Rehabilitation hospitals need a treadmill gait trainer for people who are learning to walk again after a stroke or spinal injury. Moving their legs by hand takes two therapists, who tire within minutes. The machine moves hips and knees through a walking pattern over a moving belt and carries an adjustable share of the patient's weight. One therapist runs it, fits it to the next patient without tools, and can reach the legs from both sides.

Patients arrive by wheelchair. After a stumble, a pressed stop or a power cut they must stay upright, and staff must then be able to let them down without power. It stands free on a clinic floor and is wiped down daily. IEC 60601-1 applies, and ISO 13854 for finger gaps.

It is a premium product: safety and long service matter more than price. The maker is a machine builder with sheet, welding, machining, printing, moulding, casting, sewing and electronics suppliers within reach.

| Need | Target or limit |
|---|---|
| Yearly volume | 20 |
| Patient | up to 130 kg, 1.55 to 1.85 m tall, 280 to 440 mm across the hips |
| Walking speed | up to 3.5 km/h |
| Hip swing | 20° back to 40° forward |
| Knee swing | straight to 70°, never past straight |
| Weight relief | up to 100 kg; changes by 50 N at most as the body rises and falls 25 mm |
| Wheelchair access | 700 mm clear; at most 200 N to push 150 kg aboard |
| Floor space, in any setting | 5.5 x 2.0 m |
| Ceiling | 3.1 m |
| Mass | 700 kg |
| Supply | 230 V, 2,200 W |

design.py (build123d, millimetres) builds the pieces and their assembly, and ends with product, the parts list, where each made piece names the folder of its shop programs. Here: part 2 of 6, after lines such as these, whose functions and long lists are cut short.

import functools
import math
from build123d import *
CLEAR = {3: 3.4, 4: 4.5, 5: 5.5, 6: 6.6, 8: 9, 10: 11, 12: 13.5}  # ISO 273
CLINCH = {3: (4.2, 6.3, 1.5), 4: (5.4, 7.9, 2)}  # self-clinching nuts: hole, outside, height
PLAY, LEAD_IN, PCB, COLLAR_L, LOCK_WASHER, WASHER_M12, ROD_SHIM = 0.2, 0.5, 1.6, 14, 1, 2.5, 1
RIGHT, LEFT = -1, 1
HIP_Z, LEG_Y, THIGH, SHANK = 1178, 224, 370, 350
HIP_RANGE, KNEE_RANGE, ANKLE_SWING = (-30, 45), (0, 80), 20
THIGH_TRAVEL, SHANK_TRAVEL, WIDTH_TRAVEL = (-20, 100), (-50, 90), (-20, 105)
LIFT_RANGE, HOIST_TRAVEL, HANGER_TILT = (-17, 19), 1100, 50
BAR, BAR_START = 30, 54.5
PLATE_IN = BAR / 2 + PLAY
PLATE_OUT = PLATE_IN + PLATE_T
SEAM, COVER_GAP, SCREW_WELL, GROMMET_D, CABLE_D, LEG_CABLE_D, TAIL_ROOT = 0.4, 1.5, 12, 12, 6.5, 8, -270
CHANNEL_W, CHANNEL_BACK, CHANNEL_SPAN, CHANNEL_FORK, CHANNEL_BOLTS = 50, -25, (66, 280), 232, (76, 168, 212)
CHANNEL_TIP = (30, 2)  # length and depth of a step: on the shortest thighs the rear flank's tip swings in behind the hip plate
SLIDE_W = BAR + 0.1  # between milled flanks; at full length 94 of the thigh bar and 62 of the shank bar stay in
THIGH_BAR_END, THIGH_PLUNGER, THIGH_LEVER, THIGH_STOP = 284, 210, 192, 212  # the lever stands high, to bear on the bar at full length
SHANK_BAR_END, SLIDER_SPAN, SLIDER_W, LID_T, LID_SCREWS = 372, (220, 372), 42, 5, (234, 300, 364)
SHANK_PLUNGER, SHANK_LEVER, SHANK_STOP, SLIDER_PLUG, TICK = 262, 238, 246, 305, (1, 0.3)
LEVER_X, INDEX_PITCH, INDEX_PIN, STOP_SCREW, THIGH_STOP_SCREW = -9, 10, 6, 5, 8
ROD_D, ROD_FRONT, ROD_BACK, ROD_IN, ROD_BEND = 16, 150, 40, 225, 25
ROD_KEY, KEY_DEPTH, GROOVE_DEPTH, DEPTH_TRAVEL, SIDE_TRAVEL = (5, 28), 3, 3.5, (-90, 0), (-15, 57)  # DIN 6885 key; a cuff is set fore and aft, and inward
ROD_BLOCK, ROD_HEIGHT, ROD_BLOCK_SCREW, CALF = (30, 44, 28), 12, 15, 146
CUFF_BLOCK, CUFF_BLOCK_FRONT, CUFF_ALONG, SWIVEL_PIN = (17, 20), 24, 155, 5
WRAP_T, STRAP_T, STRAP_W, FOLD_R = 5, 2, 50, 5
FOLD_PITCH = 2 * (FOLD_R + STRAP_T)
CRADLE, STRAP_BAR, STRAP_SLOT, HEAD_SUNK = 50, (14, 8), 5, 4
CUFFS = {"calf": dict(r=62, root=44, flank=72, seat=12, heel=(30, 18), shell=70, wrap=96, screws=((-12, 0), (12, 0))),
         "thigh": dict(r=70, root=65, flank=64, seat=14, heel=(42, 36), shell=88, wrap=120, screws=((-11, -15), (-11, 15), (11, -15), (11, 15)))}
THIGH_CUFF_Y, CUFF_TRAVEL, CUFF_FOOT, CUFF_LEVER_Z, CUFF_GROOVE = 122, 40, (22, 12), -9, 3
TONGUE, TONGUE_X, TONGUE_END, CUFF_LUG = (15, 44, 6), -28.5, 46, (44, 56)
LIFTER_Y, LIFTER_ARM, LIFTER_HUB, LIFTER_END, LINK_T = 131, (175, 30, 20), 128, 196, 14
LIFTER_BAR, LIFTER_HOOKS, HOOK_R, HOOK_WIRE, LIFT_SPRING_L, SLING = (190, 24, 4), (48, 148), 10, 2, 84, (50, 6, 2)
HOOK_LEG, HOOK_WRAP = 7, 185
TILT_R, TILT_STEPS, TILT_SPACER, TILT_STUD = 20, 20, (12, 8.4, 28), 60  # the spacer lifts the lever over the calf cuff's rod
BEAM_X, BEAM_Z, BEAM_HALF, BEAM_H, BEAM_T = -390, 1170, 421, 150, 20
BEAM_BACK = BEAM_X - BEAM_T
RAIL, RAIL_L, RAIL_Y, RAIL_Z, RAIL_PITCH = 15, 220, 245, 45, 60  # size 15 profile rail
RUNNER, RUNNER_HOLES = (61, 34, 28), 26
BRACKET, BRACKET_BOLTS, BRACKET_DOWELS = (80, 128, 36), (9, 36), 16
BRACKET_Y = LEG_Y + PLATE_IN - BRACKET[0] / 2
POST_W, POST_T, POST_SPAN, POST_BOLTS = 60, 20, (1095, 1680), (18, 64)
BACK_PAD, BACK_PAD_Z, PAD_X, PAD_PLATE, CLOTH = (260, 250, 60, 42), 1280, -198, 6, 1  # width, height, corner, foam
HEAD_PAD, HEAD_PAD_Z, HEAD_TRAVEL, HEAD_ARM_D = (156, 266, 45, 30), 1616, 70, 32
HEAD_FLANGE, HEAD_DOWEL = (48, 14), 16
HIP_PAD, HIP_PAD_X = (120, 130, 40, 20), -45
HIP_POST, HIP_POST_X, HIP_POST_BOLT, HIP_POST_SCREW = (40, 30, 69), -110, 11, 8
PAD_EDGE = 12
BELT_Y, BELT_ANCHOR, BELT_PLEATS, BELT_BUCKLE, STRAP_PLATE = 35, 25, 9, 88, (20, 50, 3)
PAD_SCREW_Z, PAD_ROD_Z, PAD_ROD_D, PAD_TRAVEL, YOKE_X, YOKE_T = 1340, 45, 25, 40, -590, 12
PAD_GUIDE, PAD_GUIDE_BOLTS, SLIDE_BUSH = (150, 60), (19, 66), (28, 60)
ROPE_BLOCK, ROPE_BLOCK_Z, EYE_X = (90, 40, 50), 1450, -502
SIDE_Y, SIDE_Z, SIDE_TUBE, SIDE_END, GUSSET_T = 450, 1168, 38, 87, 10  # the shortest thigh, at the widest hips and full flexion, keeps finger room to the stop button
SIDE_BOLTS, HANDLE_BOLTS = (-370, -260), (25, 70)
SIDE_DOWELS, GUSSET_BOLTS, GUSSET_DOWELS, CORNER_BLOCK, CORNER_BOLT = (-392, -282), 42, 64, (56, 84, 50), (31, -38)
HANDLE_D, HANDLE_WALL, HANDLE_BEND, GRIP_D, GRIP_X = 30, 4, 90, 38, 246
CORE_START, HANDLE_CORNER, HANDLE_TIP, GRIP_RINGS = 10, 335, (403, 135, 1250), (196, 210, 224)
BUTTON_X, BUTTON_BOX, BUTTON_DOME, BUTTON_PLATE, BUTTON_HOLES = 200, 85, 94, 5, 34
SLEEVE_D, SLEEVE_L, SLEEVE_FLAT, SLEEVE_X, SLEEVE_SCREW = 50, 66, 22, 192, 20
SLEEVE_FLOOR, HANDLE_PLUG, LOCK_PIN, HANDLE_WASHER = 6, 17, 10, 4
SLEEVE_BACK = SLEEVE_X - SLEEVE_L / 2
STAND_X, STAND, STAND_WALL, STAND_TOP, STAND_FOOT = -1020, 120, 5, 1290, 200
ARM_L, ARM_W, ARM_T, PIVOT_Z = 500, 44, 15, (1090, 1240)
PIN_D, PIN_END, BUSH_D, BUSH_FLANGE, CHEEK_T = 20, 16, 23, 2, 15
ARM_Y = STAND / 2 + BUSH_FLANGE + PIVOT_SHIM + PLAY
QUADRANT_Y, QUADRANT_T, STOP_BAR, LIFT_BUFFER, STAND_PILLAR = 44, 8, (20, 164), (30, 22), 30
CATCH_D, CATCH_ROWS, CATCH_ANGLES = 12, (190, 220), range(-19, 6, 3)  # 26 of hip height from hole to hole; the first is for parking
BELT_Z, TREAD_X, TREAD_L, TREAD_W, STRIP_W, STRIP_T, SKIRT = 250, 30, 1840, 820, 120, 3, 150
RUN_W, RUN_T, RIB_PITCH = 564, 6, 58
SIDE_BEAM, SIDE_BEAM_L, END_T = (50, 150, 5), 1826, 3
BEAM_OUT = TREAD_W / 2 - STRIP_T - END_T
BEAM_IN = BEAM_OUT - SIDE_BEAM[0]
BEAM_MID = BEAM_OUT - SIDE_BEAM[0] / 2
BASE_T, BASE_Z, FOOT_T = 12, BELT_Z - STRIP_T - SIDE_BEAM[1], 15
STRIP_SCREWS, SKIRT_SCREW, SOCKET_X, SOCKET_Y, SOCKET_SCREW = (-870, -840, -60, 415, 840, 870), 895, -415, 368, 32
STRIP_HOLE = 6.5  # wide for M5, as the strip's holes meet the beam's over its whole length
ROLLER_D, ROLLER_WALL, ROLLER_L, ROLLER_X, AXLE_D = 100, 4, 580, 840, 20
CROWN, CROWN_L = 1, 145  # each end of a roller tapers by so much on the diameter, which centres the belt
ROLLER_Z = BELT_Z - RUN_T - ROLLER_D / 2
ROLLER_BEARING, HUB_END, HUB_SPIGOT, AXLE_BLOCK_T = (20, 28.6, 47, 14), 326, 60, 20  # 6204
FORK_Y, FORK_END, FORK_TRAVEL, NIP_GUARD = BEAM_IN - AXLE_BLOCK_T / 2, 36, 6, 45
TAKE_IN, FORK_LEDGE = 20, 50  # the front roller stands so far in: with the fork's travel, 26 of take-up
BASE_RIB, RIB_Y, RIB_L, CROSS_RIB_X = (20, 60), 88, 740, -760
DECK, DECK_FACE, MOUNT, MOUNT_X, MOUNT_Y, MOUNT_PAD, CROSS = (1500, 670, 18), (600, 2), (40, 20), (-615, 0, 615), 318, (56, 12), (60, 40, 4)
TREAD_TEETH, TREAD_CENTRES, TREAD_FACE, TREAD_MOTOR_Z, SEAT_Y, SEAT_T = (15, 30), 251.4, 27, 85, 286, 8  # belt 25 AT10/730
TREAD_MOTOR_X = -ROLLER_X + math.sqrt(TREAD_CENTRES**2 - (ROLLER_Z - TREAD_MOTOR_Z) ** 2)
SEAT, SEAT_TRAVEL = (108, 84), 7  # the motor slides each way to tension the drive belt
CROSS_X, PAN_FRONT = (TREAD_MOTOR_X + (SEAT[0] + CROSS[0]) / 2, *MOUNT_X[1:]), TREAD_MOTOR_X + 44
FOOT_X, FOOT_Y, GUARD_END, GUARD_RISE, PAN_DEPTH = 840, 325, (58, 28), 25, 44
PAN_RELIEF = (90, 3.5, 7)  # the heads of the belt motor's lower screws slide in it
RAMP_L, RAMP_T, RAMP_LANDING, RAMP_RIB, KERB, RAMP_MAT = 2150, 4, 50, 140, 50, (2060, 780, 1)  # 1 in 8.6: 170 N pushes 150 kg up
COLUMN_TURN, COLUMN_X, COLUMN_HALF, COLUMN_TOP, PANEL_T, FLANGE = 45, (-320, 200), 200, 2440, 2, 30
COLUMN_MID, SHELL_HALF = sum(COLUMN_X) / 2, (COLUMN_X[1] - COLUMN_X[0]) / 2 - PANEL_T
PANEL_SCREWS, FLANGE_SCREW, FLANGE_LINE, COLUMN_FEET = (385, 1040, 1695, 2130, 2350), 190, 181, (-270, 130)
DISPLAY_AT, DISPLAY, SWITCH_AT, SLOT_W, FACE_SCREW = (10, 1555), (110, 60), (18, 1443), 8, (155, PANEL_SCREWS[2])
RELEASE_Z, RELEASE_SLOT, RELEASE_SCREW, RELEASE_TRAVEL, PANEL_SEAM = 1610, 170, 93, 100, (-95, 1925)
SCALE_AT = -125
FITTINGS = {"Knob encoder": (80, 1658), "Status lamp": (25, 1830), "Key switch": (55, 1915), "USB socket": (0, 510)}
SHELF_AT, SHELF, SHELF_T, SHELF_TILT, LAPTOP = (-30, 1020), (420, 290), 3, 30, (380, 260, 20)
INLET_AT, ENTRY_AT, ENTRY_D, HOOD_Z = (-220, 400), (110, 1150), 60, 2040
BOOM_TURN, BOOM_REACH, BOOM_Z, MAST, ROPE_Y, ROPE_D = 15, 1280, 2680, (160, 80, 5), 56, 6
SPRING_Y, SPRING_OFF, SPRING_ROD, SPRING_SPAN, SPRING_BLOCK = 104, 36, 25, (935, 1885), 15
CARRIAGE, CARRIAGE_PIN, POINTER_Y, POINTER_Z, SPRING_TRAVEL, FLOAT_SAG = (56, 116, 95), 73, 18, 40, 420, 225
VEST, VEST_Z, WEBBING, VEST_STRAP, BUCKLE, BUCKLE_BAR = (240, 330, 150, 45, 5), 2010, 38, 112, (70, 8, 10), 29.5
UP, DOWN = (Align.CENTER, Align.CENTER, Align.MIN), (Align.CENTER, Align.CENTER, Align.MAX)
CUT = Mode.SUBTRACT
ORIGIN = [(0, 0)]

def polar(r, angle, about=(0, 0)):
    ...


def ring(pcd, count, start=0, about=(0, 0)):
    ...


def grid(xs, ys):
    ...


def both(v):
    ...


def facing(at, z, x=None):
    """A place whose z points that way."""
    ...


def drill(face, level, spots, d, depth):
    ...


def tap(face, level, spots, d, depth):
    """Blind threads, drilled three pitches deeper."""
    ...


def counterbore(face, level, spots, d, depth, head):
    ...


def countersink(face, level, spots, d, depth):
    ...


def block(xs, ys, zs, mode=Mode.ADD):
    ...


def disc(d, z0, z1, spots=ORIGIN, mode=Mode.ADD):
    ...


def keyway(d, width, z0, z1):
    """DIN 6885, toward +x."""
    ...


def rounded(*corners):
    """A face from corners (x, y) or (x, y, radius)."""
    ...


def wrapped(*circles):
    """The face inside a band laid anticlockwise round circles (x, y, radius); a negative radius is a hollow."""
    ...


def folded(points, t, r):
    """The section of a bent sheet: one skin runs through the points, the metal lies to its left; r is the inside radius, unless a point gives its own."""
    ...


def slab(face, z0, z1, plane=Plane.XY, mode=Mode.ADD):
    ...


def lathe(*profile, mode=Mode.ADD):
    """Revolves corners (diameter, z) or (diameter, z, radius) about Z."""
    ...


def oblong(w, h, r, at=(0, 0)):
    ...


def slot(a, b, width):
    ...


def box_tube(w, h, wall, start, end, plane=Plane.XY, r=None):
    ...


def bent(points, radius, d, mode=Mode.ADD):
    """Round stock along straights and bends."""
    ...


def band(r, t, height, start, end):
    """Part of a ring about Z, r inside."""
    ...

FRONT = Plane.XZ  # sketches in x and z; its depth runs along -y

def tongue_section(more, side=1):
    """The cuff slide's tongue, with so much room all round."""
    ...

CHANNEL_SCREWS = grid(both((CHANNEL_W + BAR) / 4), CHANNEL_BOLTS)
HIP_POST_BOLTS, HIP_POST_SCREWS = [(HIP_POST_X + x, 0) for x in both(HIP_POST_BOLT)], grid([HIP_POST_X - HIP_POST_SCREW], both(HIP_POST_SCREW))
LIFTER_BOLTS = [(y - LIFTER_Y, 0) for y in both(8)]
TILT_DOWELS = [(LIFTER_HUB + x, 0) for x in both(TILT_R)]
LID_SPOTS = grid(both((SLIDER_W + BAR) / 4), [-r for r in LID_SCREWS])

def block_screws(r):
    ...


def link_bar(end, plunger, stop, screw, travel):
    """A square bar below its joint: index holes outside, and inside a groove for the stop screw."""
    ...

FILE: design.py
def make_thigh_bar():
    with BuildPart() as bar:
        link_bar(THIGH_BAR_END, THIGH - THIGH_PLUNGER, THIGH - THIGH_STOP, THIGH_STOP_SCREW, THIGH_TRAVEL)
    return bar.part


# The shank's length is read at the slider's upper edge.
SHANK_TICKS = [((5 if k % 50 == 0 else 9, -SLIDER_SPAN[0] - k), (BAR / 2 - 2, -SLIDER_SPAN[0] - k)) for k in range(SHANK_TRAVEL[0], SHANK_TRAVEL[1] + 1, INDEX_PITCH)]


def make_shank_bar():
    with BuildPart() as bar:
        link_bar(SHANK_BAR_END, SHANK_PLUNGER, SHANK_STOP, STOP_SCREW, SHANK_TRAVEL)
        tap("+Z", BAR / 2, block_screws(CALF), 5, 11)
        drill("+X", BAR / 2, LIFTER_BOLTS, CLEAR[6], BAR)
        for ends in SHANK_TICKS:
            slab(slot(*ends, TICK[0]), BAR / 2 - TICK[1], BAR / 2, mode=CUT)
    return bar.part


def make_thigh_channel():
    """Its flanks run on past its back, so that they reach up beside the hip's crank. The cuff slides in the rear lug: there is one for each leg."""
    (low, top), w, (reach, length) = CHANNEL_SPAN, CHANNEL_W / 2, CUFF_LUG
    under, over = (THIGH_CUFF_Y + y for y in both(length / 2))
    flank = [(w, low, 4), (w, under, 7), (reach, under, 10), (reach, over, 10), (w, over, 7), (w, top, 4)]
    with BuildPart() as channel:
        slab(rounded(*flank, *[(-x, y, r) for x, y, r in flank[::-1]]), CHANNEL_BACK, PLATE_IN)
        block(both(SLIDE_W / 2), CHANNEL_SPAN, both(PLATE_IN), CUT)
        slab(oblong(SLIDE_W, 2 * (top - CHANNEL_FORK), 7, (0, top)), CHANNEL_BACK, 0, mode=CUT)
        block(both(w), (top - CHANNEL_TIP[0], top), (PLATE_IN - CHANNEL_TIP[1], PLATE_IN), CUT)
        disc(CLEAR[5], CHANNEL_BACK, PLATE_IN, CHANNEL_SCREWS, CUT)
        disc(THIGH_STOP_SCREW, CHANNEL_BACK, 0, [(0, THIGH_STOP)], CUT)
        for s, face in ((1, "-X"), (-1, "+X")):
            slab(tongue_section(0.08, s), CHANNEL_BACK, PLATE_IN, mode=CUT)
            drill(face, -s * reach, [(THIGH_CUFF_Y, CUFF_LEVER_Z)], 6, reach + TONGUE_X)
    return channel.part


def make_cuff_slide():
    """The thigh shell sits on its foot. The lever bears in a groove of its tongue, whose ends stop it"""
    (t, h, _), (front, foot) = TONGUE, CUFF_FOOT
    rear, seat = TONGUE_X - t / 2, CHANNEL_BACK - foot
    with BuildPart() as slide:
        slab(oblong(front - rear, h, TONGUE[2], ((front + rear) / 2, 0)), seat, CHANNEL_BACK - LEAD_IN)
        slab(oblong(*TONGUE, (TONGUE_X, 0)), seat, TONGUE_END)
        slab(slot((0, CUFF_LEVER_Z), (0, CUFF_LEVER_Z + CUFF_TRAVEL), 6 + PLAY), rear, rear + CUFF_GROOVE, Plane.YZ, CUT)
        disc(5, seat, CHANNEL_BACK, CUFFS["thigh"]["screws"], CUT)
    return slide.part


def make_shank_slider():
    span = [-r for r in SLIDER_SPAN]
    with BuildPart() as slider:
        block(both(SLIDER_W / 2), span, (-PLATE_IN, PLATE_OUT))
        block(both(SLIDE_W / 2), span, both(PLATE_IN), CUT)
        disc(10, 0, PLATE_OUT, [(0, -SHANK_PLUNGER)], CUT)
        disc(SCREW_WELL, 0, PLATE_OUT, [(0, -SLIDER_PLUG)], CUT)  # the slide is greased here
        disc(6, 0, PLATE_OUT, grid(both(LEVER_X), [-SHANK_LEVER]), CUT)  # one for each leg
        disc(5, 0, PLATE_OUT, block_screws(SHANK), CUT)
        tap("-Z", -PLATE_IN, LID_SPOTS, 3, 8)
    return slider.part


def make_slider_lid():
    with BuildPart() as lid:
        slab(oblong(SLIDER_W, SLIDER_SPAN[1] - SLIDER_SPAN[0], 1, (0, -sum(SLIDER_SPAN) / 2)), 0, LID_T)
        disc(3.2, 0, LID_T, LID_SPOTS, CUT)
        disc(STOP_SCREW, 0, LID_T, [(0, -SHANK_STOP)], CUT)
    return lid.part


def make_rod_block():
    w, l, h = ROD_BLOCK
    with BuildPart() as clamp:
        slab(oblong(w, l, 3), 0, h)
        drill("+X", w / 2, [(0, ROD_HEIGHT)], ROD_D + 0.1, w)
        with Locations(facing((0, 0, ROD_HEIGHT), (1, 0, 0), (0, 1, 0))):
            keyway(ROD_D, ROD_KEY[0], *both(w / 2))
        disc(6, ROD_HEIGHT, h, mode=CUT)
        counterbore("+Z", h, block_screws(0), 5, h, 7)
    return clamp.part


ROD_POINTS = [(ROD_FRONT, 0, 0), (-ROD_BACK, 0, 0), (-ROD_BACK, 0, -ROD_IN)]


def make_cuff_rod():
    """A keyway keeps it from turning in its block; a groove ends the cuff's slide and swivel. Both lie where the drive doesn't stress it."""
    r, (width, length) = ROD_D / 2, ROD_KEY
    groove = round(ROD_D * math.sin(math.radians(ANKLE_SWING) + math.asin(SWIVEL_PIN / ROD_D)), 1)
    track = slot(((width - length) / 2, 0), ((length - width) / 2 - DEPTH_TRAVEL[0], 0), width + 0.02)
    with BuildPart() as rod:
        bent(ROD_POINTS, ROD_BEND, ROD_D)
        slab(track, -r - 1, KEY_DEPTH - r, FRONT, CUT)
        extrude(FRONT.offset(0.7 - r) * track, amount=1, dir=(0, 1, 0), taper=-30, mode=CUT)  # its edges are broken
        slab(oblong(groove, SIDE_TRAVEL[1] - SIDE_TRAVEL[0] + SWIVEL_PIN + PLAY, 2.5, (-ROD_BACK, -CUFF_ALONG - sum(SIDE_TRAVEL) / 2)), -r - 1, GROOVE_DEPTH - r, FRONT, CUT)
    return rod.part


def make_cuff_block():
    """Slides and swivels on the cuff rod as far as the rod's groove lets its pin go."""
    h, l = CUFF_BLOCK
    with BuildPart() as swivel:
        slab(oblong(h + CUFF_BLOCK_FRONT, 2 * l, 2, ((CUFF_BLOCK_FRONT - h) / 2, 0)), -h, h, FRONT)
        disc(ROD_D + 0.1, -l, l, mode=CUT)
        drill("+Y", h, ORIGIN, SWIVEL_PIN, h)
        drill("-X", -h, [(0, -l / 2)], 6, h)
        tap("+X", CUFF_BLOCK_FRONT, [(y, z) for z, y in CUFFS["calf"]["screws"]], 5, 9.5)
    return swivel.part


def cuff_floor(size):
    """From the middle of the wrap to the root of the shell."""
    cuff = CUFFS[size]
    return cuff["root"] + (cuff["r"] - cuff["root"]) / math.cos(math.radians(CRADLE))


def on_flank(size, back, out):
    """A point so far back from the tip of a shell's flank, and so far out from its inner face."""
    cuff = CUFFS[size]
    return polar(cuff["flank"] - back, 90 - CRADLE, polar(cuff["root"] + out, 180 - CRADLE, (cuff["root"] - cuff_floor(size), 0)))


def flipped(corners):
    return [(x, -y, *rest) for x, y, *rest in corners]


def make_cuff_shell(size):
    """Thickest at its seat; at the tip of each flank a slot leaves a bar for the strap."""
    cuff, floor, (l, t) = CUFFS[size], cuff_floor(size), STRAP_BAR
    flank = [(*on_flank(size, 0, 0), 3), (*on_flank(size, 0, t), 3), on_flank(size, l + STRAP_SLOT + 1, t), (-floor - cuff["seat"], *cuff["heel"])]
    eye = [on_flank(size, back, out) for back, out in ((l - 3, -1), (l, 2), (l, t - 2), (l - 3, t + 1), (l + STRAP_SLOT, t + 1), (l + STRAP_SLOT, -1))]
    with BuildPart() as shell:
        slab(rounded((-cuff["r"] / math.cos(math.radians(CRADLE)), 0, cuff["root"]), *flank, *flipped(flank)[::-1]), *both(cuff["shell"] / 2))
        for corners in (eye, flipped(eye)):
            slab(rounded(*corners), *both(STRAP_W / 2 + 1), mode=CUT)
        countersink("+X", -floor - HEAD_SUNK, cuff["screws"], 5, cuff["seat"])
        drill("-X", -floor - HEAD_SUNK, cuff["screws"], 11.6, 10)
    return shell.part


def make_cuff_wrap(size):
    with BuildPart() as wrap:
        band(CUFFS[size]["r"] - WRAP_T, WRAP_T, CUFFS[size]["wrap"], 5, 355)
    return wrap.part


def make_cuff_strap(size):
    """Hook-and-loop webbing. Each end goes round a bar of the shell and back over the limb, with length to spare for the largest."""
    r, t, (l, bar) = CUFFS[size]["r"], STRAP_T, STRAP_BAR
    x, y = on_flank(size, l + t, -t)
    leaves = math.degrees(math.atan2(y, x) - math.acos(r / math.hypot(x, y)))
    over = 1 / math.cos(math.radians(leaves))
    first, second = ([(x, y), on_flank(size, l + t, bar + t), on_flank(size, -2 * t, bar + t), polar(10, leaves + 90, polar(skin, leaves)), (skin * over, 0, skin - t), polar(3, -leaves - 90, polar(skin, -leaves))]
                     for skin in (r + t + ply * (t + PLAY) for ply in (1, 2)))
    with BuildPart() as strap:
        slab(folded([*first[::-1], (r * over, 0, r), *flipped(second)], t, t), *both(STRAP_W / 2))
    return strap.part


def make_lifter_arm():
    l, h, w = LIFTER_ARM
    with BuildPart() as arm:
        block((BAR / 2, BAR / 2 + l), both(h / 2), both(w / 2))
        tap("-X", BAR / 2, [(y + LIFTER_Y, z) for y, z in LIFTER_BOLTS], 6, 17)
        disc(CLEAR[8], -w, w, [(LIFTER_HUB, 0)], CUT)
        drill("-Z", -w / 2, TILT_DOWELS, 4, 8.5)
    return arm.part


def make_lifter_link():
    h = LIFTER_BAR[1] / 2
    reach = LIFTER_END - LIFTER_HUB
    with BuildPart() as link:
        slab(wrapped((0, 0, 24), (28, -h - 10, -10), (reach - 1, 1 - h, 1), (reach - 1, h - 1, 1), (28, h + 10, -10)), -LINK_T / 2, LINK_T / 2)
        disc(8, -LINK_T, LINK_T, mode=CUT)
        disc(4 + PLAY, -LINK_T, LINK_T, ring(2 * TILT_R, TILT_STEPS), CUT)
        tap("+X", reach, ORIGIN, 6, 14)
        drill("+X", reach, [(LIFTER_PIN, 0)], 4, 9.5)
        drill("+X", reach, [(LIFTER_PIN, 0)], 3.8, 10.3)
    return link.part


HOOK_HOLE, HOOK_EDGE, LIFTER_PIN = 5, 6.5, 8


def make_lifter_bar():
    l, h, t = LIFTER_BAR
    with BuildPart() as bar:
        slab(oblong(l, h, 3, (l / 2 - h / 2, 0)), -t / 2, t / 2)
        disc(CLEAR[6], -t, t, mode=CUT)
        disc(4 + PLAY, -t, t, [(0, LIFTER_PIN)], CUT)
        slab(slot((30, 4), (l - 26, 4), 5), -t, t, mode=CUT)
        disc(HOOK_HOLE, -t, t, grid(LIFTER_HOOKS, [HOOK_EDGE - h / 2]), CUT)
    return bar.part


def make_lift_spring():
    """35 coils of 0.58 N/mm: the ankle's whole range stretches it by 120, to 85 N. Its hooks are centred on z = 0 and, crosswise, on z = -LIFT_SPRING_L."""
    with BuildPart() as spring:
        disc(2 * HOOK_R + HOOK_WIRE + PLAY, HOOK_LEG - LIFT_SPRING_L, -HOOK_LEG)  # close-wound
        disc(2 * HOOK_R - HOOK_WIRE - PLAY, HOOK_LEG - LIFT_SPRING_L, -HOOK_LEG, mode=CUT)
        with Locations(facing((0, 0, 0), -Y, X), facing((0, 0, -LIFT_SPRING_L), -X, Y)):
            Torus(HOOK_R, HOOK_WIRE / 2, major_angle=HOOK_WRAP, align=None)
            with Locations(facing((HOOK_R, 0, 0), -Y, X)):
                Cylinder(HOOK_WIRE / 2, HOOK_LEG, align=UP)
    return spring.part


def make_foot_sling():
    """Stowed in pleats between its springs; let down, it passes under the forefoot. Hook-and-loop tape on the pleats sets its length"""
    width, pleats, t = SLING
    half = (LIFTER_HOOKS[1] - LIFTER_HOOKS[0] + t) / 2
    turns = low, _ = -14, LIFT_SPRING_L - 6
    runs = [(FOLD_PITCH * (k - (pleats - 1) / 2) + t * (0.5 - k % 2), y) for k in range(pleats) for y in turns[::(-1) ** k]]
    with BuildPart() as sling:
        slab(folded([(-half, HOOK_EDGE), (-half, low), *runs, (half, low), (half, HOOK_EDGE)], t, FOLD_R), -width / 2, width / 2)
        drill("+X", half, ORIGIN, HOOK_HOLE + 1, 2 * half)
    return sling.part


def make_eyelet():
    h = SLING[2] / 2
    with BuildPart() as eyelet:
        lathe((HOOK_HOLE, -h - 0.5), (10, -h - 0.5), (10, -h), (HOOK_HOLE + 1, -h), (HOOK_HOLE + 1, h), (10, h), (10, h + 0.5), (HOOK_HOLE, h + 0.5))
    return eyelet.part


# ================================================================ pelvic frame
# Plates that face forward have x across the patient, y up and z forward.
RAIL_HOLES = [(k * RAIL_PITCH, 0) for k in (-1.5, -0.5, 0.5, 1.5)]
RUNNER_SPOTS = grid(both(RUNNER_HOLES / 2), both(RUNNER_HOLES / 2))
BRACKET_SCREWS = [(x, y + rail) for rail in both(RAIL_Z) for x, y in RUNNER_SPOTS]
CHEEK_Y, CHEEK_BOLTS, CHEEK_DOWELS = (STAND - CHEEK_T) / 2, (-POST_BOLTS[1], 0, POST_BOLTS[1]), both(44)
POST_SPOTS = grid(*map(both, POST_BOLTS))
BEAM_CLIPS, CLIP_REACH, CLIP_WALL = ((150, -64), (160, 64), (360, 64)), 11, 1.75
PAD_RODS = grid([0], both(PAD_ROD_Z))

PAD_GUIDE_SPOTS = grid(*map(both, PAD_GUIDE_BOLTS))
ROPE_BOLTS = grid([0], both(13))
CORNER_Y, CORNER_SCREWS = BEAM_HALF - CORNER_BLOCK[0] / 2, grid(both(16), both(20))


def make_crossbeam():
    with BuildPart() as beam:
        block(both(BEAM_HALF), both(BEAM_H / 2), (0, BEAM_T))
        disc(CLEAR[8], 0, BEAM_T, POST_SPOTS + grid(both(CHEEK_Y), CHEEK_BOLTS), CUT)
        disc(6, 0, BEAM_T, grid(both(CHEEK_Y), CHEEK_DOWELS), CUT)
        for s, face in ((1, "+X"), (-1, "-X")):
            tap("+Z", BEAM_T, [(s * RAIL_Y + x, y) for x, _ in RAIL_HOLES for y in both(RAIL_Z)], 4, 12)
            slab(slot(*[(s * (BRACKET_Y + k), 0) for k in WIDTH_TRAVEL], 8 + PLAY), 0, BEAM_T, mode=CUT)
            disc(5, 0, BEAM_T, [(s * x, y) for x, y in BEAM_CLIPS], CUT)
            disc(CLEAR[8], 0, BEAM_T, [(s * CORNER_Y + x, y) for x, y in CORNER_SCREWS], CUT)
            tap(face, s * BEAM_HALF, grid(both(GUSSET_BOLTS), [BEAM_T / 2]), 8, 18)
            drill(face, s * BEAM_HALF, grid(both(GUSSET_DOWELS), [BEAM_T / 2]), 10, 22)
    return beam.part


def make_hip_bracket():
    """Rides on two runners; the width lever screws into its boss and clamps the crossbeam."""
    w, h, t = BRACKET
    foot = 0.3 - t / 2 - RUNNER[2]
    with BuildPart() as bracket:
        slab(oblong(w, h, 3), -t / 2, t / 2)
        slab(oblong(40, 40, 8), foot, -t / 2)
        tap("-Z", foot, ORIGIN, 8, 23)
        counterbore("+Z", t / 2, BRACKET_SCREWS, 4, t, 11)
        tap("+X", w / 2, grid(both(BRACKET_BOLTS[1]), both(BRACKET_BOLTS[0])), 8, 16)
        drill("+X", w / 2, grid(both(BRACKET_DOWELS), [0]), 6, 13.5)
        drill("+X", w / 2, grid(both(BRACKET_DOWELS), [0]), 5.8, 14.6)
    return bracket.part


def make_back_post():
    with BuildPart() as post:
        block(both(POST_W / 2), [z - BEAM_Z for z in POST_SPAN], (-POST_T, 0))
        disc(8, -POST_T, 0, POST_SPOTS, CUT)
        with Locations((0, PAD_SCREW_Z - BEAM_Z)):
            disc(12, -POST_T, 0, mode=CUT)
            disc(PAD_ROD_D + 1, -POST_T, 0, PAD_RODS, CUT)
            disc(8, -POST_T, 0, PAD_GUIDE_SPOTS, CUT)
        with Locations((0, ROPE_BLOCK_Z - BEAM_Z)):
            counterbore("+Z", 0, ROPE_BOLTS, 8, POST_T, 9)
        slab(slot((0, HEAD_PAD_Z - BEAM_Z), (0, HEAD_PAD_Z - HEAD_TRAVEL - HEAD_DOWEL - BEAM_Z), 8 + PLAY), -POST_T, 0, mode=CUT)
    return post.part


def make_pad_guide():
    """Behind the post. Its long bushes take the moment of a patient who sags into the pelvis belt."""
    h, length = PAD_GUIDE
    with BuildPart() as guide:
        block(both(POST_W / 2), both(h / 2), (0, length))
        disc(SLIDE_BUSH[0], 0, length, PAD_RODS, CUT)
        disc(CLEAR[12], 0, length, mode=CUT)
        disc(CLEAR[8], 0, length, PAD_GUIDE_SPOTS, CUT)
    return guide.part


def make_rope_block():
    l, w, h = ROPE_BLOCK
    with BuildPart() as lug:
        block((-l, 0), both(w / 2), both(h / 2))
        tap("+X", 0, ROPE_BOLTS, 8, 17)
        tap("+Z", h / 2, [(EYE_X - BEAM_BACK + POST_T, 0)], 10, 20)
    return lug.part


def make_tapped_rod(d, length, thread):
    with BuildPart() as rod:
        disc(d, 0, length)
        tap("+Z", length, ORIGIN, thread, 23)
        tap("-Z", 0, ORIGIN, thread, 23)
    return rod.part


def make_pad_plate(size, spots, anchors=()):
    with BuildPart() as plate:
        slab(oblong(size[0] - 2 * CLOTH, size[1] - 2 * CLOTH, size[2] - CLOTH), -PAD_PLATE, 0)
        countersink("+Z", 0, spots, 6, PAD_PLATE)
        if anchors:
            disc(5, -PAD_PLATE, 0, anchors, CUT)
    return plate.part


def make_hip_post():
    """Stands on the hip plate and passes clear through the inner cover, so that the pelvis leans on metal only"""
    w, h, length = HIP_POST
    with BuildPart() as post:
        slab(oblong(w, h, 0, (HIP_POST_X, 0)), *both(length / 2))
        tap("+Z", length / 2, HIP_POST_BOLTS, 8, 16)
        tap("-Z", -length / 2, HIP_POST_SCREWS, 6, 16)
    return post.part


def make_hip_pad_plate():
    """Its screws lie in a tail behind the pad, so the cover comes off without harm to the upholstery"""
    (width, height, corner, _), (w, h, _) = HIP_PAD, HIP_POST
    half = [(HIP_PAD_X + width / 2, height / 2, corner), (HIP_PAD_X - width / 2, height / 2, corner), (HIP_PAD_X - width / 2, h / 2 + 4, 4), (HIP_POST_X - w / 2, h / 2 + 4, 4)]
    with BuildPart() as plate:
        slab(rounded(*half, *flipped(half)[::-1]), -PAD_PLATE, 0)
        countersink("+Z", 0, HIP_POST_SCREWS, 6, PAD_PLATE)
    return plate.part


def make_head_arm():
    """A dowel in its flange runs in the post's slot and keeps the pad upright."""
    length, (flange, t) = PAD_X - BEAM_BACK, HEAD_FLANGE
    with BuildPart() as arm:
        lathe((0, 0), (flange - 1, 0), (flange, LEAD_IN), (flange, t), (HEAD_ARM_D, t + 4), (HEAD_ARM_D, length - LEAD_IN), (HEAD_ARM_D - 1, length), (0, length))
        tap("-Z", 0, ORIGIN, 8, 23)
        drill("-Z", 0, [(0, -HEAD_DOWEL)], 8, 12)
        tap("+Z", length, HEAD_SCREWS, 6, 16)
    return arm.part


HEAD_SCREWS = grid([0], both(9))


def make_pad_yoke():
    with BuildPart() as yoke:
        slab(oblong(POST_W, 2 * PAD_ROD_Z + 40, 6), -YOKE_T, 0)
        disc(CLEAR[6], -YOKE_T, 0, PAD_RODS, CUT)
        disc(12 + PLAY, -YOKE_T, 0, mode=CUT)
    return yoke.part


STRAP_SCREWS = grid([0], both(13))
BELT_SCREWS = [(x, BELT_Y + y) for x in both(BELT_ANCHOR) for _, y in STRAP_SCREWS]


def make_back_strap():
    """The pelvis belt, stowed across the pad with its spare length in pleats behind; let out, it takes a girth of 1,350."""
    half, front, back, t = BACK_PAD[0] / 2, BACK_PAD[3] + CLOTH, -PAD_PLATE, STRAP_T
    bar, edge = t - BELT_BUCKLE - BUCKLE_BAR, PAD_EDGE + CLOTH
    rove = [(bar - 16, back - 2 * t - BUCKLE[2]), (bar, back - 2 * t - BUCKLE[2]), (bar, back), (-half, back)]
    turns = [BELT_ANCHOR - STRAP_PLATE[0] / 2, *[(half - 2 * t, 2 * BELT_ANCHOR - 6)[k % 2] for k in range(BELT_PLEATS - 1)], half]
    pleats = [(x, back - 4.5 * t * k - t * (k % 2), 1.5 * t) for k in range(BELT_PLEATS) for x in turns[k:k + 2]]
    with BuildPart() as strap:
        slab(folded([*rove, (-half, front, edge), (half, front, edge), *pleats[::-1]], t, t), *both(STRAP_W / 2), FRONT)
        drill("+Z", back, [(BELT_ANCHOR, y) for _, y in STRAP_SCREWS], CLEAR[5], t)
    return strap.part


def make_side_gusset():
    """Dowels take the handlebar's weight load; the screws in the corner block take its side load."""
    middle, front, rear = BEAM_Z - SIDE_Z, SIDE_BOLTS[1] + 20 - BEAM_BACK, -CORNER_BLOCK[2]
    (low, top), (under, over) = ([middle + z for z in both(h / 2)] for h in (BEAM_H, CORNER_BLOCK[1]))
    with BuildPart() as gusset:
        slab(rounded((0, low, 2), (40, low, 20), (front, -SIDE_TUBE / 2, 6), (front, SIDE_TUBE / 2, 6), (40, top, 20), (0, top, 2), (0, over, 5), (rear, over, 3), (rear, under, 3), (0, under, 5)), *both(GUSSET_T / 2), FRONT)
        for d, beam, arm in ((CLEAR[8], GUSSET_BOLTS, SIDE_BOLTS), (10, GUSSET_DOWELS, SIDE_DOWELS)):
            drill("+Y", GUSSET_T / 2, [(BEAM_T / 2, middle + z) for z in both(beam)] + [(x - BEAM_BACK, 0) for x in arm], d, GUSSET_T)
        drill("+Y", GUSSET_T / 2, [(CORNER_BOLT[1], middle + z) for z in both(CORNER_BOLT[0])], CLEAR[8], GUSSET_T)
    return gusset.part


def make_corner_block():
    """Behind each end of the crossbeam"""
    w, h, t = CORNER_BLOCK
    with BuildPart() as corner:
        block(both(w / 2), both(h / 2), (-t, 0))
        tap("+Z", 0, CORNER_SCREWS, 8, 17)
        tap("+X", w / 2, grid(both(CORNER_BOLT[0]), CORNER_BOLT[1:]), 8, 17)
    return corner.part


def make_side_arm():
    with BuildPart() as arm:
        box_tube(SIDE_TUBE, SIDE_TUBE, (SIDE_TUBE - HANDLE_D) / 2 - PLAY, BEAM_BACK, SIDE_END, Plane.YZ, 0)
        drill("+Y", SIDE_TUBE / 2, grid(SIDE_BOLTS + HANDLE_BOLTS, [0]), CLEAR[8], SIDE_TUBE)
        drill("+Y", SIDE_TUBE / 2, grid(SIDE_DOWELS, [0]), 10, SIDE_TUBE)
    return arm.part


def make_arm_core():
    """Fills the side arm where it is bolted"""
    with BuildPart() as core:
        block((BEAM_BACK, SIDE_BOLTS[1] + 20), both(HANDLE_D / 2), both(HANDLE_D / 2))
        drill("+Y", HANDLE_D / 2, grid(SIDE_BOLTS, [0]), CLEAR[8], HANDLE_D)
        drill("+Y", HANDLE_D / 2, grid(SIDE_DOWELS, [0]), 10, HANDLE_D)
    return core.part


def make_handle_core():
    """The square tube that carries the button sleeve, bolted into the side arm."""
    with BuildPart() as core:
        box_tube(HANDLE_D, HANDLE_D, HANDLE_WALL, CORE_START, SLEEVE_BACK, Plane.YZ, HANDLE_WALL + 1)
        drill("+Y", HANDLE_D / 2, grid(HANDLE_BOLTS, [0]), CLEAR[8], HANDLE_D)
    return core.part


def make_handle_plug():
    """Welded into the handlebar's root; a screw in its spigot keeps the bar in the sleeve, free to turn"""
    d, spigot, end, c = HANDLE_D - 2 * HANDLE_WALL - 2 * PLAY, HANDLE_PLUG - 0.6, -SLEEVE_FLOOR - 2 * PLAY, LEAD_IN
    with BuildPart() as plug:
        lathe((0, end), (spigot - 2 * c, end), (spigot, end + c), (spigot, 0), (d - 3, 0), (d, 1.5), (d, HANDLE_PLUG - c), (d - 2 * c, HANDLE_PLUG), (0, HANDLE_PLUG))
        tap("-Z", end, ORIGIN, 8, 14)
    return plug.part


def make_button_sleeve():
    """The handlebar turns in it, unloaded and on anti-seize grease: a pin locks the bar inward for walking or outward for entry, and the lever takes out the play."""
    h, bore, floor = SLEEVE_L / 2, HANDLE_D + PLAY, SLEEVE_FLOOR - SLEEVE_L / 2
    with BuildPart() as sleeve:
        lathe((HANDLE_PLUG, -h), (SLEEVE_D - 4, -h), (SLEEVE_D, 2 - h), (SLEEVE_D, h - 2), (SLEEVE_D - 4, h), (bore + 1, h), (bore, h - LEAD_IN), (bore, floor), (HANDLE_PLUG, floor))
        block((SLEEVE_FLAT, SLEEVE_D), both(SLEEVE_D), both(h), CUT)
        drill("+X", SLEEVE_FLAT, grid([0], both(SLEEVE_SCREW)), 5, SLEEVE_FLAT)
        drill("-X", -SLEEVE_D / 2, [(0, SLEEVE_SCREW)], 8, SLEEVE_D / 2)
        drill("+Y", SLEEVE_D / 2, ORIGIN, LOCK_PIN + 0.1, SLEEVE_D)
    return sleeve.part


BUTTON_SCREWS = [(BUTTON_HOLES, BUTTON_HOLES), (-BUTTON_HOLES, -BUTTON_HOLES)]
SLEEVE_SCREWS = [(SLEEVE_X - BUTTON_X + x, 0) for x in both(SLEEVE_SCREW)]


def make_button_plate():
    with BuildPart() as plate:
        slab(oblong(BUTTON_BOX, BUTTON_BOX, 6), -BUTTON_PLATE, 0)
        countersink("+Z", 0, SLEEVE_SCREWS, 5, BUTTON_PLATE)
        disc(CLEAR[4], -BUTTON_PLATE, 0, BUTTON_SCREWS, CUT)
    return plate.part


# ================================================================ parallel arms
STAND_BOLTS = grid(both(STAND_FOOT / 2 - 18), both(STAND_FOOT / 2 - 18))
STAND_CLIPS = ((-30, 1160), (-30, 1200))


def make_cheek():
    """Its foot and both bores are milled in one set-up, and two dowels set it on the crossbeam, so the bushes of a pair lie in line."""
    front, (low, high) = BEAM_BACK - STAND_X - ARM_L, [z - BEAM_Z for z in PIVOT_Z]
    with BuildPart() as cheek:
        slab(rounded((-26, low - 30, 26), (front, -BEAM_H / 2), (front, BEAM_H / 2), (-26, high + 30, 26)), *both(CHEEK_T / 2), FRONT)
        slab(oblong(70, 80, 15, (35, 0)), *both(CHEEK_T), FRONT, CUT)
        drill("+Y", CHEEK_T / 2, [(0, low), (0, high)], BUSH_D, CHEEK_T)
        tap("+X", front, grid([0], CHEEK_BOLTS), 8, 18)
        drill("+X", front, grid([0], CHEEK_DOWELS), 6, 14)
    return cheek.part


def make_parallel_arm():
    with BuildPart() as arm:
        slab(slot((0, 0), (ARM_L, 0), ARM_W), *both(ARM_T / 2), FRONT)
        drill("+Y", ARM_T / 2, [(0, 0), (ARM_L, 0)], PIN_END, ARM_T)
    return arm.part


def make_pivot_pin():
    """It is ground under size, and keeps 0.06 of play in a bush that has closed by its press."""
    d, end, tip, c = PIN_D - 0.04, PIN_END - 0.03, ARM_Y + ARM_T - 0.5, LEAD_IN
    half = [(d, ARM_Y - c), (d - 2 * c, ARM_Y), (end, ARM_Y), (end, tip - c), (end - 2 * c, tip), (0, tip)]
    with BuildPart() as pin:
        lathe(*half, *[(x, -z) for x, z in half[::-1]])
        tap("+Z", tip, ORIGIN, 8, 16)
        tap("-Z", -tip, ORIGIN, 8, 16)
    return pin.part


def make_stand():
    low = BASE_Z + FOOT_T
    with BuildPart() as stand:
        box_tube(STAND, STAND, STAND_WALL, 0, STAND_TOP - low)
        drill("+Y", STAND / 2, [(0, z - low) for z in PIVOT_Z], BUSH_D, STAND)
        drill("+Y", STAND / 2, [(x, z - low) for x, z in STAND_CLIPS], 5, STAND)
    return stand.part


def lift_stop():
    """From the lower pivot to the bar that the lower arms meet at the top of the lift, and the upper arms at the bottom."""
    (low, high), off = map(math.radians, LIFT_RANGE), (ARM_W + LIFT_BUFFER[0]) / 2
    x = (PIVOT_Z[1] - PIVOT_Z[0] - off / math.cos(low) - off / math.cos(high)) / (math.tan(high) - math.tan(low))
    return x, x * math.tan(high) + off / math.cos(high)


CATCH_HOLES = [polar((ARM_W + CATCH_D) / 2, a - 90, polar(CATCH_ROWS[k % 2], a)) for k, a in enumerate(CATCH_ANGLES)]


def make_stop_quadrant():
    """Carries the stop bar, and the catch rod that is set under the lower arms to suit the leg length, so that no shank can sink onto the belt."""
    root = STAND / 2
    with BuildPart() as quadrant:
        slab(rounded((root, -110), (228, -110, 15), (245, 0, 15), (128, 106, 20), (root, 106)), *both(QUADRANT_T / 2), FRONT)
        drill("+Y", QUADRANT_T / 2, [lift_stop()], STOP_BAR[0] + 2 * PLAY, QUADRANT_T)
        drill("+Y", QUADRANT_T / 2, CATCH_HOLES, CATCH_D + 0.5, QUADRANT_T)
    return quadrant.part


def make_flat(w, h, t, r, hole=0, spots=()):
    with BuildPart() as flat:
        slab(oblong(w, h, r), 0, t)
        if spots:
            disc(hole, 0, t, spots, CUT)
    return flat.part


# ================================================================ treadmill
BOOM = Rot(0, 0, BOOM_TURN) * Pos(-BOOM_REACH, ROPE_Y)  # the harness rope falls on the hips' middle
COLUMN = Pos(BOOM.position) * Rot(0, 0, COLUMN_TURN)
MAST_FOOT_BOLTS = grid((-105, 0, 105), both(67))
FLANGE_SPOTS = grid([COLUMN_MID + x for x in both(FLANGE_SCREW)], both(FLANGE_LINE))
PAN_SCREWS = [(TREAD_MOTOR_X + x, 0) for x in (-100, 10)]
SOCKET_SPOTS = [(SOCKET_X + x, 0) for x in both(SOCKET_SCREW)]
SEAT_BOLTS, PULLEY_BOLTS, BASE_PORT, BASE_EARTH = ring(90, 4, 45), ring(76, 3), (-175, 20), (-250, 90)
BOND_STUDS, DOOR_EARTH, BACK_EARTH, TAB_T = {"door": (-230, -70), "back": (-285, 40)}, (70, 210), (50, -200), 0.8


def plan(frame, spots):
    return [tuple((frame * Pos(*p)).position)[:2] for p in spots]


def base_feet():
    return grid([TREAD_X - FOOT_X], both(FOOT_Y)) + plan(COLUMN, grid([COLUMN_FEET[0]], both(COLUMN_FEET[1])))


def make_base_plate():
    """Ties treadmill, stand and column together; its origin is under the stand."""
    front, half = TREAD_X - ROLLER_X + 100, BEAM_OUT + 10
    far, near = plan(COLUMN, grid([COLUMN_X[0] - 10], (COLUMN_HALF + 10, -COLUMN_HALF - 10)))
    with BuildPart() as plate:
        slab(Pos(-STAND_X, 0) * rounded((front, -half, 10), (front, half, 10), (TREAD_X - TREAD_L / 2 - 10, half, 30), (*far, 10), (*near, 10), (near[0] - near[1] - half, -half, 30)), -BASE_T, 0)
        disc(12, -BASE_T, 0, STAND_BOLTS, CUT)
        with Locations((-STAND_X, 0)):
            disc(12, -BASE_T, 0, plan(BOOM, MAST_FOOT_BOLTS), CUT)
            disc(16, -BASE_T, 0, base_feet(), CUT)
            disc(5, -BASE_T, 0, plan(COLUMN, FLANGE_SPOTS), CUT)
            disc(50, -BASE_T, 0, plan(BOOM, [BASE_PORT]), CUT)
            disc(5, -BASE_T, 0, plan(COLUMN, [BASE_EARTH, *BOND_STUDS.values()]), CUT)
    return plate.part


def make_base_rib():
    """Under the mast; it is mitred at x = 0 to meet the cross rib."""
    w, h = BASE_RIB
    mitre = w / 2 * math.tan(math.radians(BOOM_TURN))
    with BuildPart() as rib:
        slab(rounded((-RIB_L, -w / 2), (-mitre, -w / 2), (mitre, w / 2), (-RIB_L, w / 2)), -h, 0)
    return rib.part


def rib_end(y):
    """Where a line beside the boom's meets the cross rib."""
    start = (BOOM * Pos(0, y)).position
    x = CROSS_RIB_X - BASE_RIB[0] / 2
    return x, start.Y + (x - start.X) * math.tan(math.radians(BOOM_TURN))


def make_cross_rib():
    w, h = BASE_RIB
    with BuildPart() as rib:
        slab(rounded((-BEAM_OUT, 0), (-BEAM_OUT, -h, 20), (BEAM_OUT, -h, 20), (BEAM_OUT, 0)), *both(w / 2), Plane.YZ)
        slab(oblong(50, 50, 10, (round(rib_end(0)[1]), 0)), *both(w), Plane.YZ, CUT)  # for the belt motor's cables
    return rib.part


def make_side_beam():
    w, h, wall = SIDE_BEAM
    with BuildPart() as beam:
        box_tube(w, h, wall, *both(SIDE_BEAM_L / 2), Plane.YZ)
        drill("+Z", h / 2, grid(STRIP_SCREWS, [0]) + SOCKET_SPOTS, 5, wall)
        drill("+Y", w / 2, grid(both(SKIRT_SCREW), [0]), 5, w)
        drill("-Z", -h / 2, PAN_SCREWS, 5, wall)
    return beam.part


def make_cross_member():
    with BuildPart() as member:
        box_tube(*CROSS, *both(BEAM_OUT), FRONT)
    return member.part


def make_mount_pad():
    """A bracket on the side beam's inner face, beside the running belt."""
    size, t = MOUNT_PAD
    return make_flat(size, size, t, 0, 8, [(0, MOUNT_Y - BEAM_IN + size / 2)])


def make_axle_fork():
    """The roller's axle is laid on its ledge from above; a screw, reached through the end cover, draws it out to tension and track the belt."""
    ledge, wall = -AXLE_D / 2, AXLE_D / 2 + FORK_TRAVEL
    with BuildPart() as fork:
        slab(rounded((-FORK_LEDGE, -30, 3), (FORK_END, -30, 3), (FORK_END, 18, 3), (wall, 18, 3), (wall, ledge, 3), (-FORK_LEDGE, ledge, 3)), *both(AXLE_BLOCK_T / 2), FRONT)
        drill("+X", FORK_END, ORIGIN, CLEAR[8], FORK_END)
    return fork.part


def make_roller_axle():
    with BuildPart() as axle:
        disc(AXLE_D - 0.04, *both(BEAM_IN - 1))
        drill("+X", AXLE_D / 2, grid([0], both(FORK_Y)), 8, AXLE_D)
    return axle.part


def make_motor_seat():
    """It ends below the running belt."""
    with BuildPart() as seat:
        slab(oblong(*SEAT, 4), -SEAT_T, 0, FRONT)
        for width, (x, z) in ((50.4, (0, 0)), *grid([CLEAR[6]], SEAT_BOLTS)):
            slab(slot((x - SEAT_TRAVEL, z), (x + SEAT_TRAVEL, z), width), -SEAT_T, 0, FRONT, CUT)
    return seat.part


def make_belt_pan():
    """Closes the drive belt from below; z = 0 is the side beam's underside."""
    xs, inner, outer = (100 + PLAY - ROLLER_X, PAN_FRONT), SEAT_Y + SEAT_T + LEAD_IN - BEAM_MID, BEAM_IN - BEAM_MID
    length, depth, height = PAN_RELIEF
    with BuildPart() as pan:
        block(xs, (inner, outer), (-PAN_DEPTH, 0))
        block(xs, (outer, 10), (-3, 0))
        block((xs[0] + 3, xs[1] - 3), (inner, outer - 3), (3 - PAN_DEPTH, 0), CUT)
        block((TREAD_MOTOR_X - length / 2, TREAD_MOTOR_X + length / 2), (inner, inner + depth), (-PAN_DEPTH, height - PAN_DEPTH), CUT)
        disc(CLEAR[5], -3, 0, PAN_SCREWS, CUT)
    return pan.part


def make_drive_guard():
    """Closes the drive belt's inner side, from the rear end to the motor seat. Ahead of the roller it stands up past the running belt's edge."""
    rear, step, front, top = -SIDE_BEAM_L / 2, 100 + LEAD_IN - ROLLER_X, TREAD_MOTOR_X - SEAT[0] / 2, TREAD_MOTOR_Z + SEAT[1] / 2 - BASE_Z
    roller = ROLLER_D / 2 - ROLLER_X
    with BuildPart() as guard:
        slab(rounded((rear, 0), (step, 0), (step, -PAN_DEPTH), (front, -PAN_DEPTH), (front, top + GUARD_RISE, 5), (roller, top + GUARD_RISE, 5), (roller, top), (rear, top)), 0, PANEL_T, FRONT)
    return guard.part


def make_deck():
    """A waxed phenolic face is bonded onto it; the belt's polyester back slides there with a friction of 0.2, which takes 13 N m under 1,300 N."""
    l, w, t = DECK
    with BuildPart() as deck:
        slab(oblong(l, w, 10), 0, t)
        counterbore("+Z", t, grid(MOUNT_X, both(MOUNT_Y)), 8, t, t / 2)
    return deck.part


HUB_SHOULDER = HUB_END - TREAD_FACE - 2


def make_roller_tube():
    bore, end = ROLLER_D - 2 * ROLLER_WALL, ROLLER_D - CROWN
    with BuildPart() as tube:
        lathe((bore, 0), (end, 0), (ROLLER_D, CROWN_L), (ROLLER_D, ROLLER_L - CROWN_L), (end, ROLLER_L), (bore, ROLLER_L))
    return tube.part


def make_roller_hub():
    """z = 0 is the outer end."""
    seat, plug, c = ROLLER_BEARING[2] - 0.02, ROLLER_D - 2 * ROLLER_WALL - 2 * PLAY, LEAD_IN
    mouth, shoulder = ROLLER_L / 2 - HUB_END, HUB_SHOULDER - HUB_END
    with BuildPart() as hub:
        lathe((seat - 5, mouth - 18), (plug - 2, mouth - 18), (plug, mouth - 17), (plug, mouth), (ROLLER_D - 2, mouth), (ROLLER_D - 2, mouth + 4), (ROLLER_D - 12, mouth + 4), (ROLLER_D - 12, shoulder),
              (HUB_SPIGOT - 0.04, shoulder), (HUB_SPIGOT - 0.04, -1), (HUB_SPIGOT - 2, 0), (seat + 2 * c, 0), (seat, -c), (seat, -ROLLER_BEARING[3]), (seat - 5, -ROLLER_BEARING[3]))
        tap("+Z", shoulder, PULLEY_BOLTS, 5, 13)
    return hub.part


def make_running_belt():
    r, half = ROLLER_D / 2 + RUN_T, ROLLER_X - TAKE_IN // 2
    with BuildPart() as belt:
        with BuildSketch(FRONT):
            add(slot((-half, 0), (half, 0), 2 * r))
            add(slot((-half, 0), (half, 0), ROLLER_D), mode=CUT)
            with GridLocations(RIB_PITCH, 2 * r, 2 * half // RIB_PITCH + 1, 2):
                Rectangle(4, RUN_T)
            with Locations(*[Rot(0, 0, end) * Pos(half, 0) * Rot(0, 0, a) * Pos(r, 0) for end in (0, 180) for a in (-60, 0, 60)]):
                Rectangle(RUN_T, 4)
        extrude(amount=RUN_W / 2, both=True)
    return belt.part


def make_side_strip(side):
    out = TREAD_W / 2 - BEAM_MID
    with BuildPart() as strip:
        slab(folded([(out, -SKIRT), (out, 0), (out - STRIP_W, 0)], STRIP_T, 4), *both(SIDE_BEAM_L / 2), Plane.YZ)
        drill("+Z", 0, grid(STRIP_SCREWS, [0]) + SOCKET_SPOTS, STRIP_HOLE, STRIP_T)
        drill("+Y", out, grid(both(SKIRT_SCREW), [-STRIP_T - SIDE_BEAM[1] / 2]), STRIP_HOLE, STRIP_T)
        if side == RIGHT:
            mirror(about=Plane.XZ, mode=Mode.REPLACE)
    return strip.part


END_HALF = SIDE_BEAM[1] / 2 - 4
RAMP_Z = BASE_Z + SIDE_BEAM[1] / 2 + END_HALF
RAMP_SLOPE = RAMP_Z / (RAMP_L - RAMP_LANDING)


def make_end_cover():
    half, top = BEAM_OUT + END_T, SIDE_BEAM[1] / 2 + STRIP_T
    with BuildPart() as cover:
        slab(folded([(-38, -half), (0, -half), (0, half), (-38, half)], END_T, 4), -END_HALF, END_HALF - 2)
        slab(folded([(0, 0), (0, top), (-NIP_GUARD, top)], END_T, 4), *both(TREAD_W / 2 - STRIP_W - 1), FRONT)  # keeps fingers and toes out of the belt's nip
        drill("+X", 0, grid(both(FORK_Y), [ROLLER_Z - BELT_Z + top]), 10, END_T)
        drill("+Y", half, [(SKIRT_SCREW - TREAD_L / 2, 0)], CLEAR[5], 2 * half)
    return cover.part


def make_post_socket():
    with BuildPart() as socket:
        lathe((32, 0), (84, 0), (84, 5), (82, 6), (50, 6), (50, 60), (46, 62), (34, 62), (32, 61))
        disc(CLEAR[5], 0, 6, grid(both(SOCKET_SCREW), [BEAM_MID - SOCKET_Y]), CUT)
        drill("+Y", 25, [(0, 34)], 6, 25)
    return socket.part


def make_ramp():
    with BuildPart() as ramp:
        slab(folded([(0, RAMP_Z), (RAMP_LANDING, RAMP_Z), (RAMP_L, 0)], RAMP_T, 5), *both(TREAD_W / 2), FRONT)
    return ramp.part


def make_ramp_rib(outer):
    """The outer ones stand up as kerbs, and reach back over the treadmill's skirts, to its screws."""
    start, end, rise = (-RAMP_LANDING, RAMP_L, KERB + RAMP_T) if outer else (0, RAMP_L - 80, 0)
    with BuildPart() as rib:
        slab(rounded((start, 0), (end, 0), (end, (RAMP_L - end) * RAMP_SLOPE + rise, 0.8 * rise), (RAMP_LANDING, RAMP_Z + rise, 5), (start, RAMP_Z + rise, 10 + rise / 2)), *both(RAMP_T / 2), FRONT)
        if outer:
            drill("+Y", RAMP_T / 2, [(SKIRT_SCREW - TREAD_L / 2, BASE_Z + SIDE_BEAM[1] / 2)], CLEAR[5], RAMP_T)
    return rib.part

# ================================================================ column
DISPLAY_SCREWS = [(DISPLAY_AT[0] + x, DISPLAY_AT[1] + z) for x, z in grid(both(DISPLAY[0] / 2 + 7), both(DISPLAY[1] / 2))]
SHELF_SCREWS = grid((-170, 0, 170), [32])
INLET, INLET_SCREW, ROCKER = (34, 60), 24, (19.2, 12.9)
SCALE_TICKS = [((SCALE_AT + SLOT_W, z), (SCALE_AT + SLOT_W + (6 if k % 2 else 12), z)) for k, z in enumerate(range(SPRING_SPAN[0] + POINTER_Z - BASE_Z, SPRING_SPAN[0] + POINTER_Z - BASE_Z + SPRING_TRAVEL + 1, 35))]  # 10 kg each
SEAM_CORNER = PANEL_SEAM[0], PANEL_SEAM[1] - BASE_Z
PANEL_MARKS = [*SCALE_TICKS, (SEAM_CORNER, (COLUMN_HALF - 4, SEAM_CORNER[1])), ((SEAM_CORNER[0], 1350), SEAM_CORNER)]  # the panel's seam is engraved
SHELL_INLET = (COLUMN_MID - INLET_AT[0], INLET_AT[1] - BASE_Z)


def make_column_shell(kind):
    """A tray whose face is y = 0: the front carries the controls, the back the mains inlet, and a hood over each covers a winch."""
    low, high = (HOOD_Z, COLUMN_TOP) if kind == "hood" else (BASE_Z, HOOD_Z)
    height, line = high - low, COLUMN_HALF - FLANGE_LINE
    with BuildPart() as shell:
        slab(folded([(-SHELL_HALF, FLANGE), (-SHELL_HALF, 0), (SHELL_HALF, 0), (SHELL_HALF, FLANGE)], PANEL_T, PANEL_T), 4 * PANEL_T, height - 4 * PANEL_T)
        slab(folded([(FLANGE, height), (0, height), (0, 0), (FLANGE, 0)], PANEL_T, PANEL_T), *both(SHELL_HALF - 4 * PANEL_T), Plane.YZ)
        drill("+X", SHELL_HALF, [(line, z - low) for z in PANEL_SCREWS if low < z < high], CLINCH[4][0], 2 * SHELL_HALF)
        drill("-Z", 0, grid(both(FLANGE_SCREW), [line]), CLEAR[4 if kind == "hood" else 5], PANEL_T)
        drill("+Z", height, grid(both(FLANGE_SCREW), [line]), CLINCH[4][0], PANEL_T)
        if kind == "front":
            with Locations((-COLUMN_MID, 0, -BASE_Z)):
                for (x, z), (w, h) in ((DISPLAY_AT, [v + 1 for v in DISPLAY]), (SWITCH_AT, ROCKER)):
                    block((x - w / 2, x + w / 2), (0, PANEL_T), (z - h / 2, z + h / 2), CUT)
                drill("-Y", 0, [*DISPLAY_SCREWS, FACE_SCREW], CLINCH[3][0], PANEL_T)
                drill("-Y", 0, list(FITTINGS.values()), 16.5, PANEL_T)
                drill("-Y", 0, [(SHELF_AT[0] + x, SHELF_AT[1] + z) for x, z in SHELF_SCREWS], CLEAR[5], PANEL_T)
        elif kind == "back":
            slab(oblong(INLET[0] + 1, INLET[1] + 1, 0, SHELL_INLET), -PANEL_T, 0, FRONT, CUT)
            drill("-Y", 0, [(SHELL_INLET[0] + x, SHELL_INLET[1]) for x in both(INLET_SCREW)], CLINCH[3][0], PANEL_T)
            drill("-Y", 0, [(SHELL_INLET[0] + BACK_EARTH[0], SHELL_INLET[1] + BACK_EARTH[1])], CLEAR[5], PANEL_T)
    return shell.part
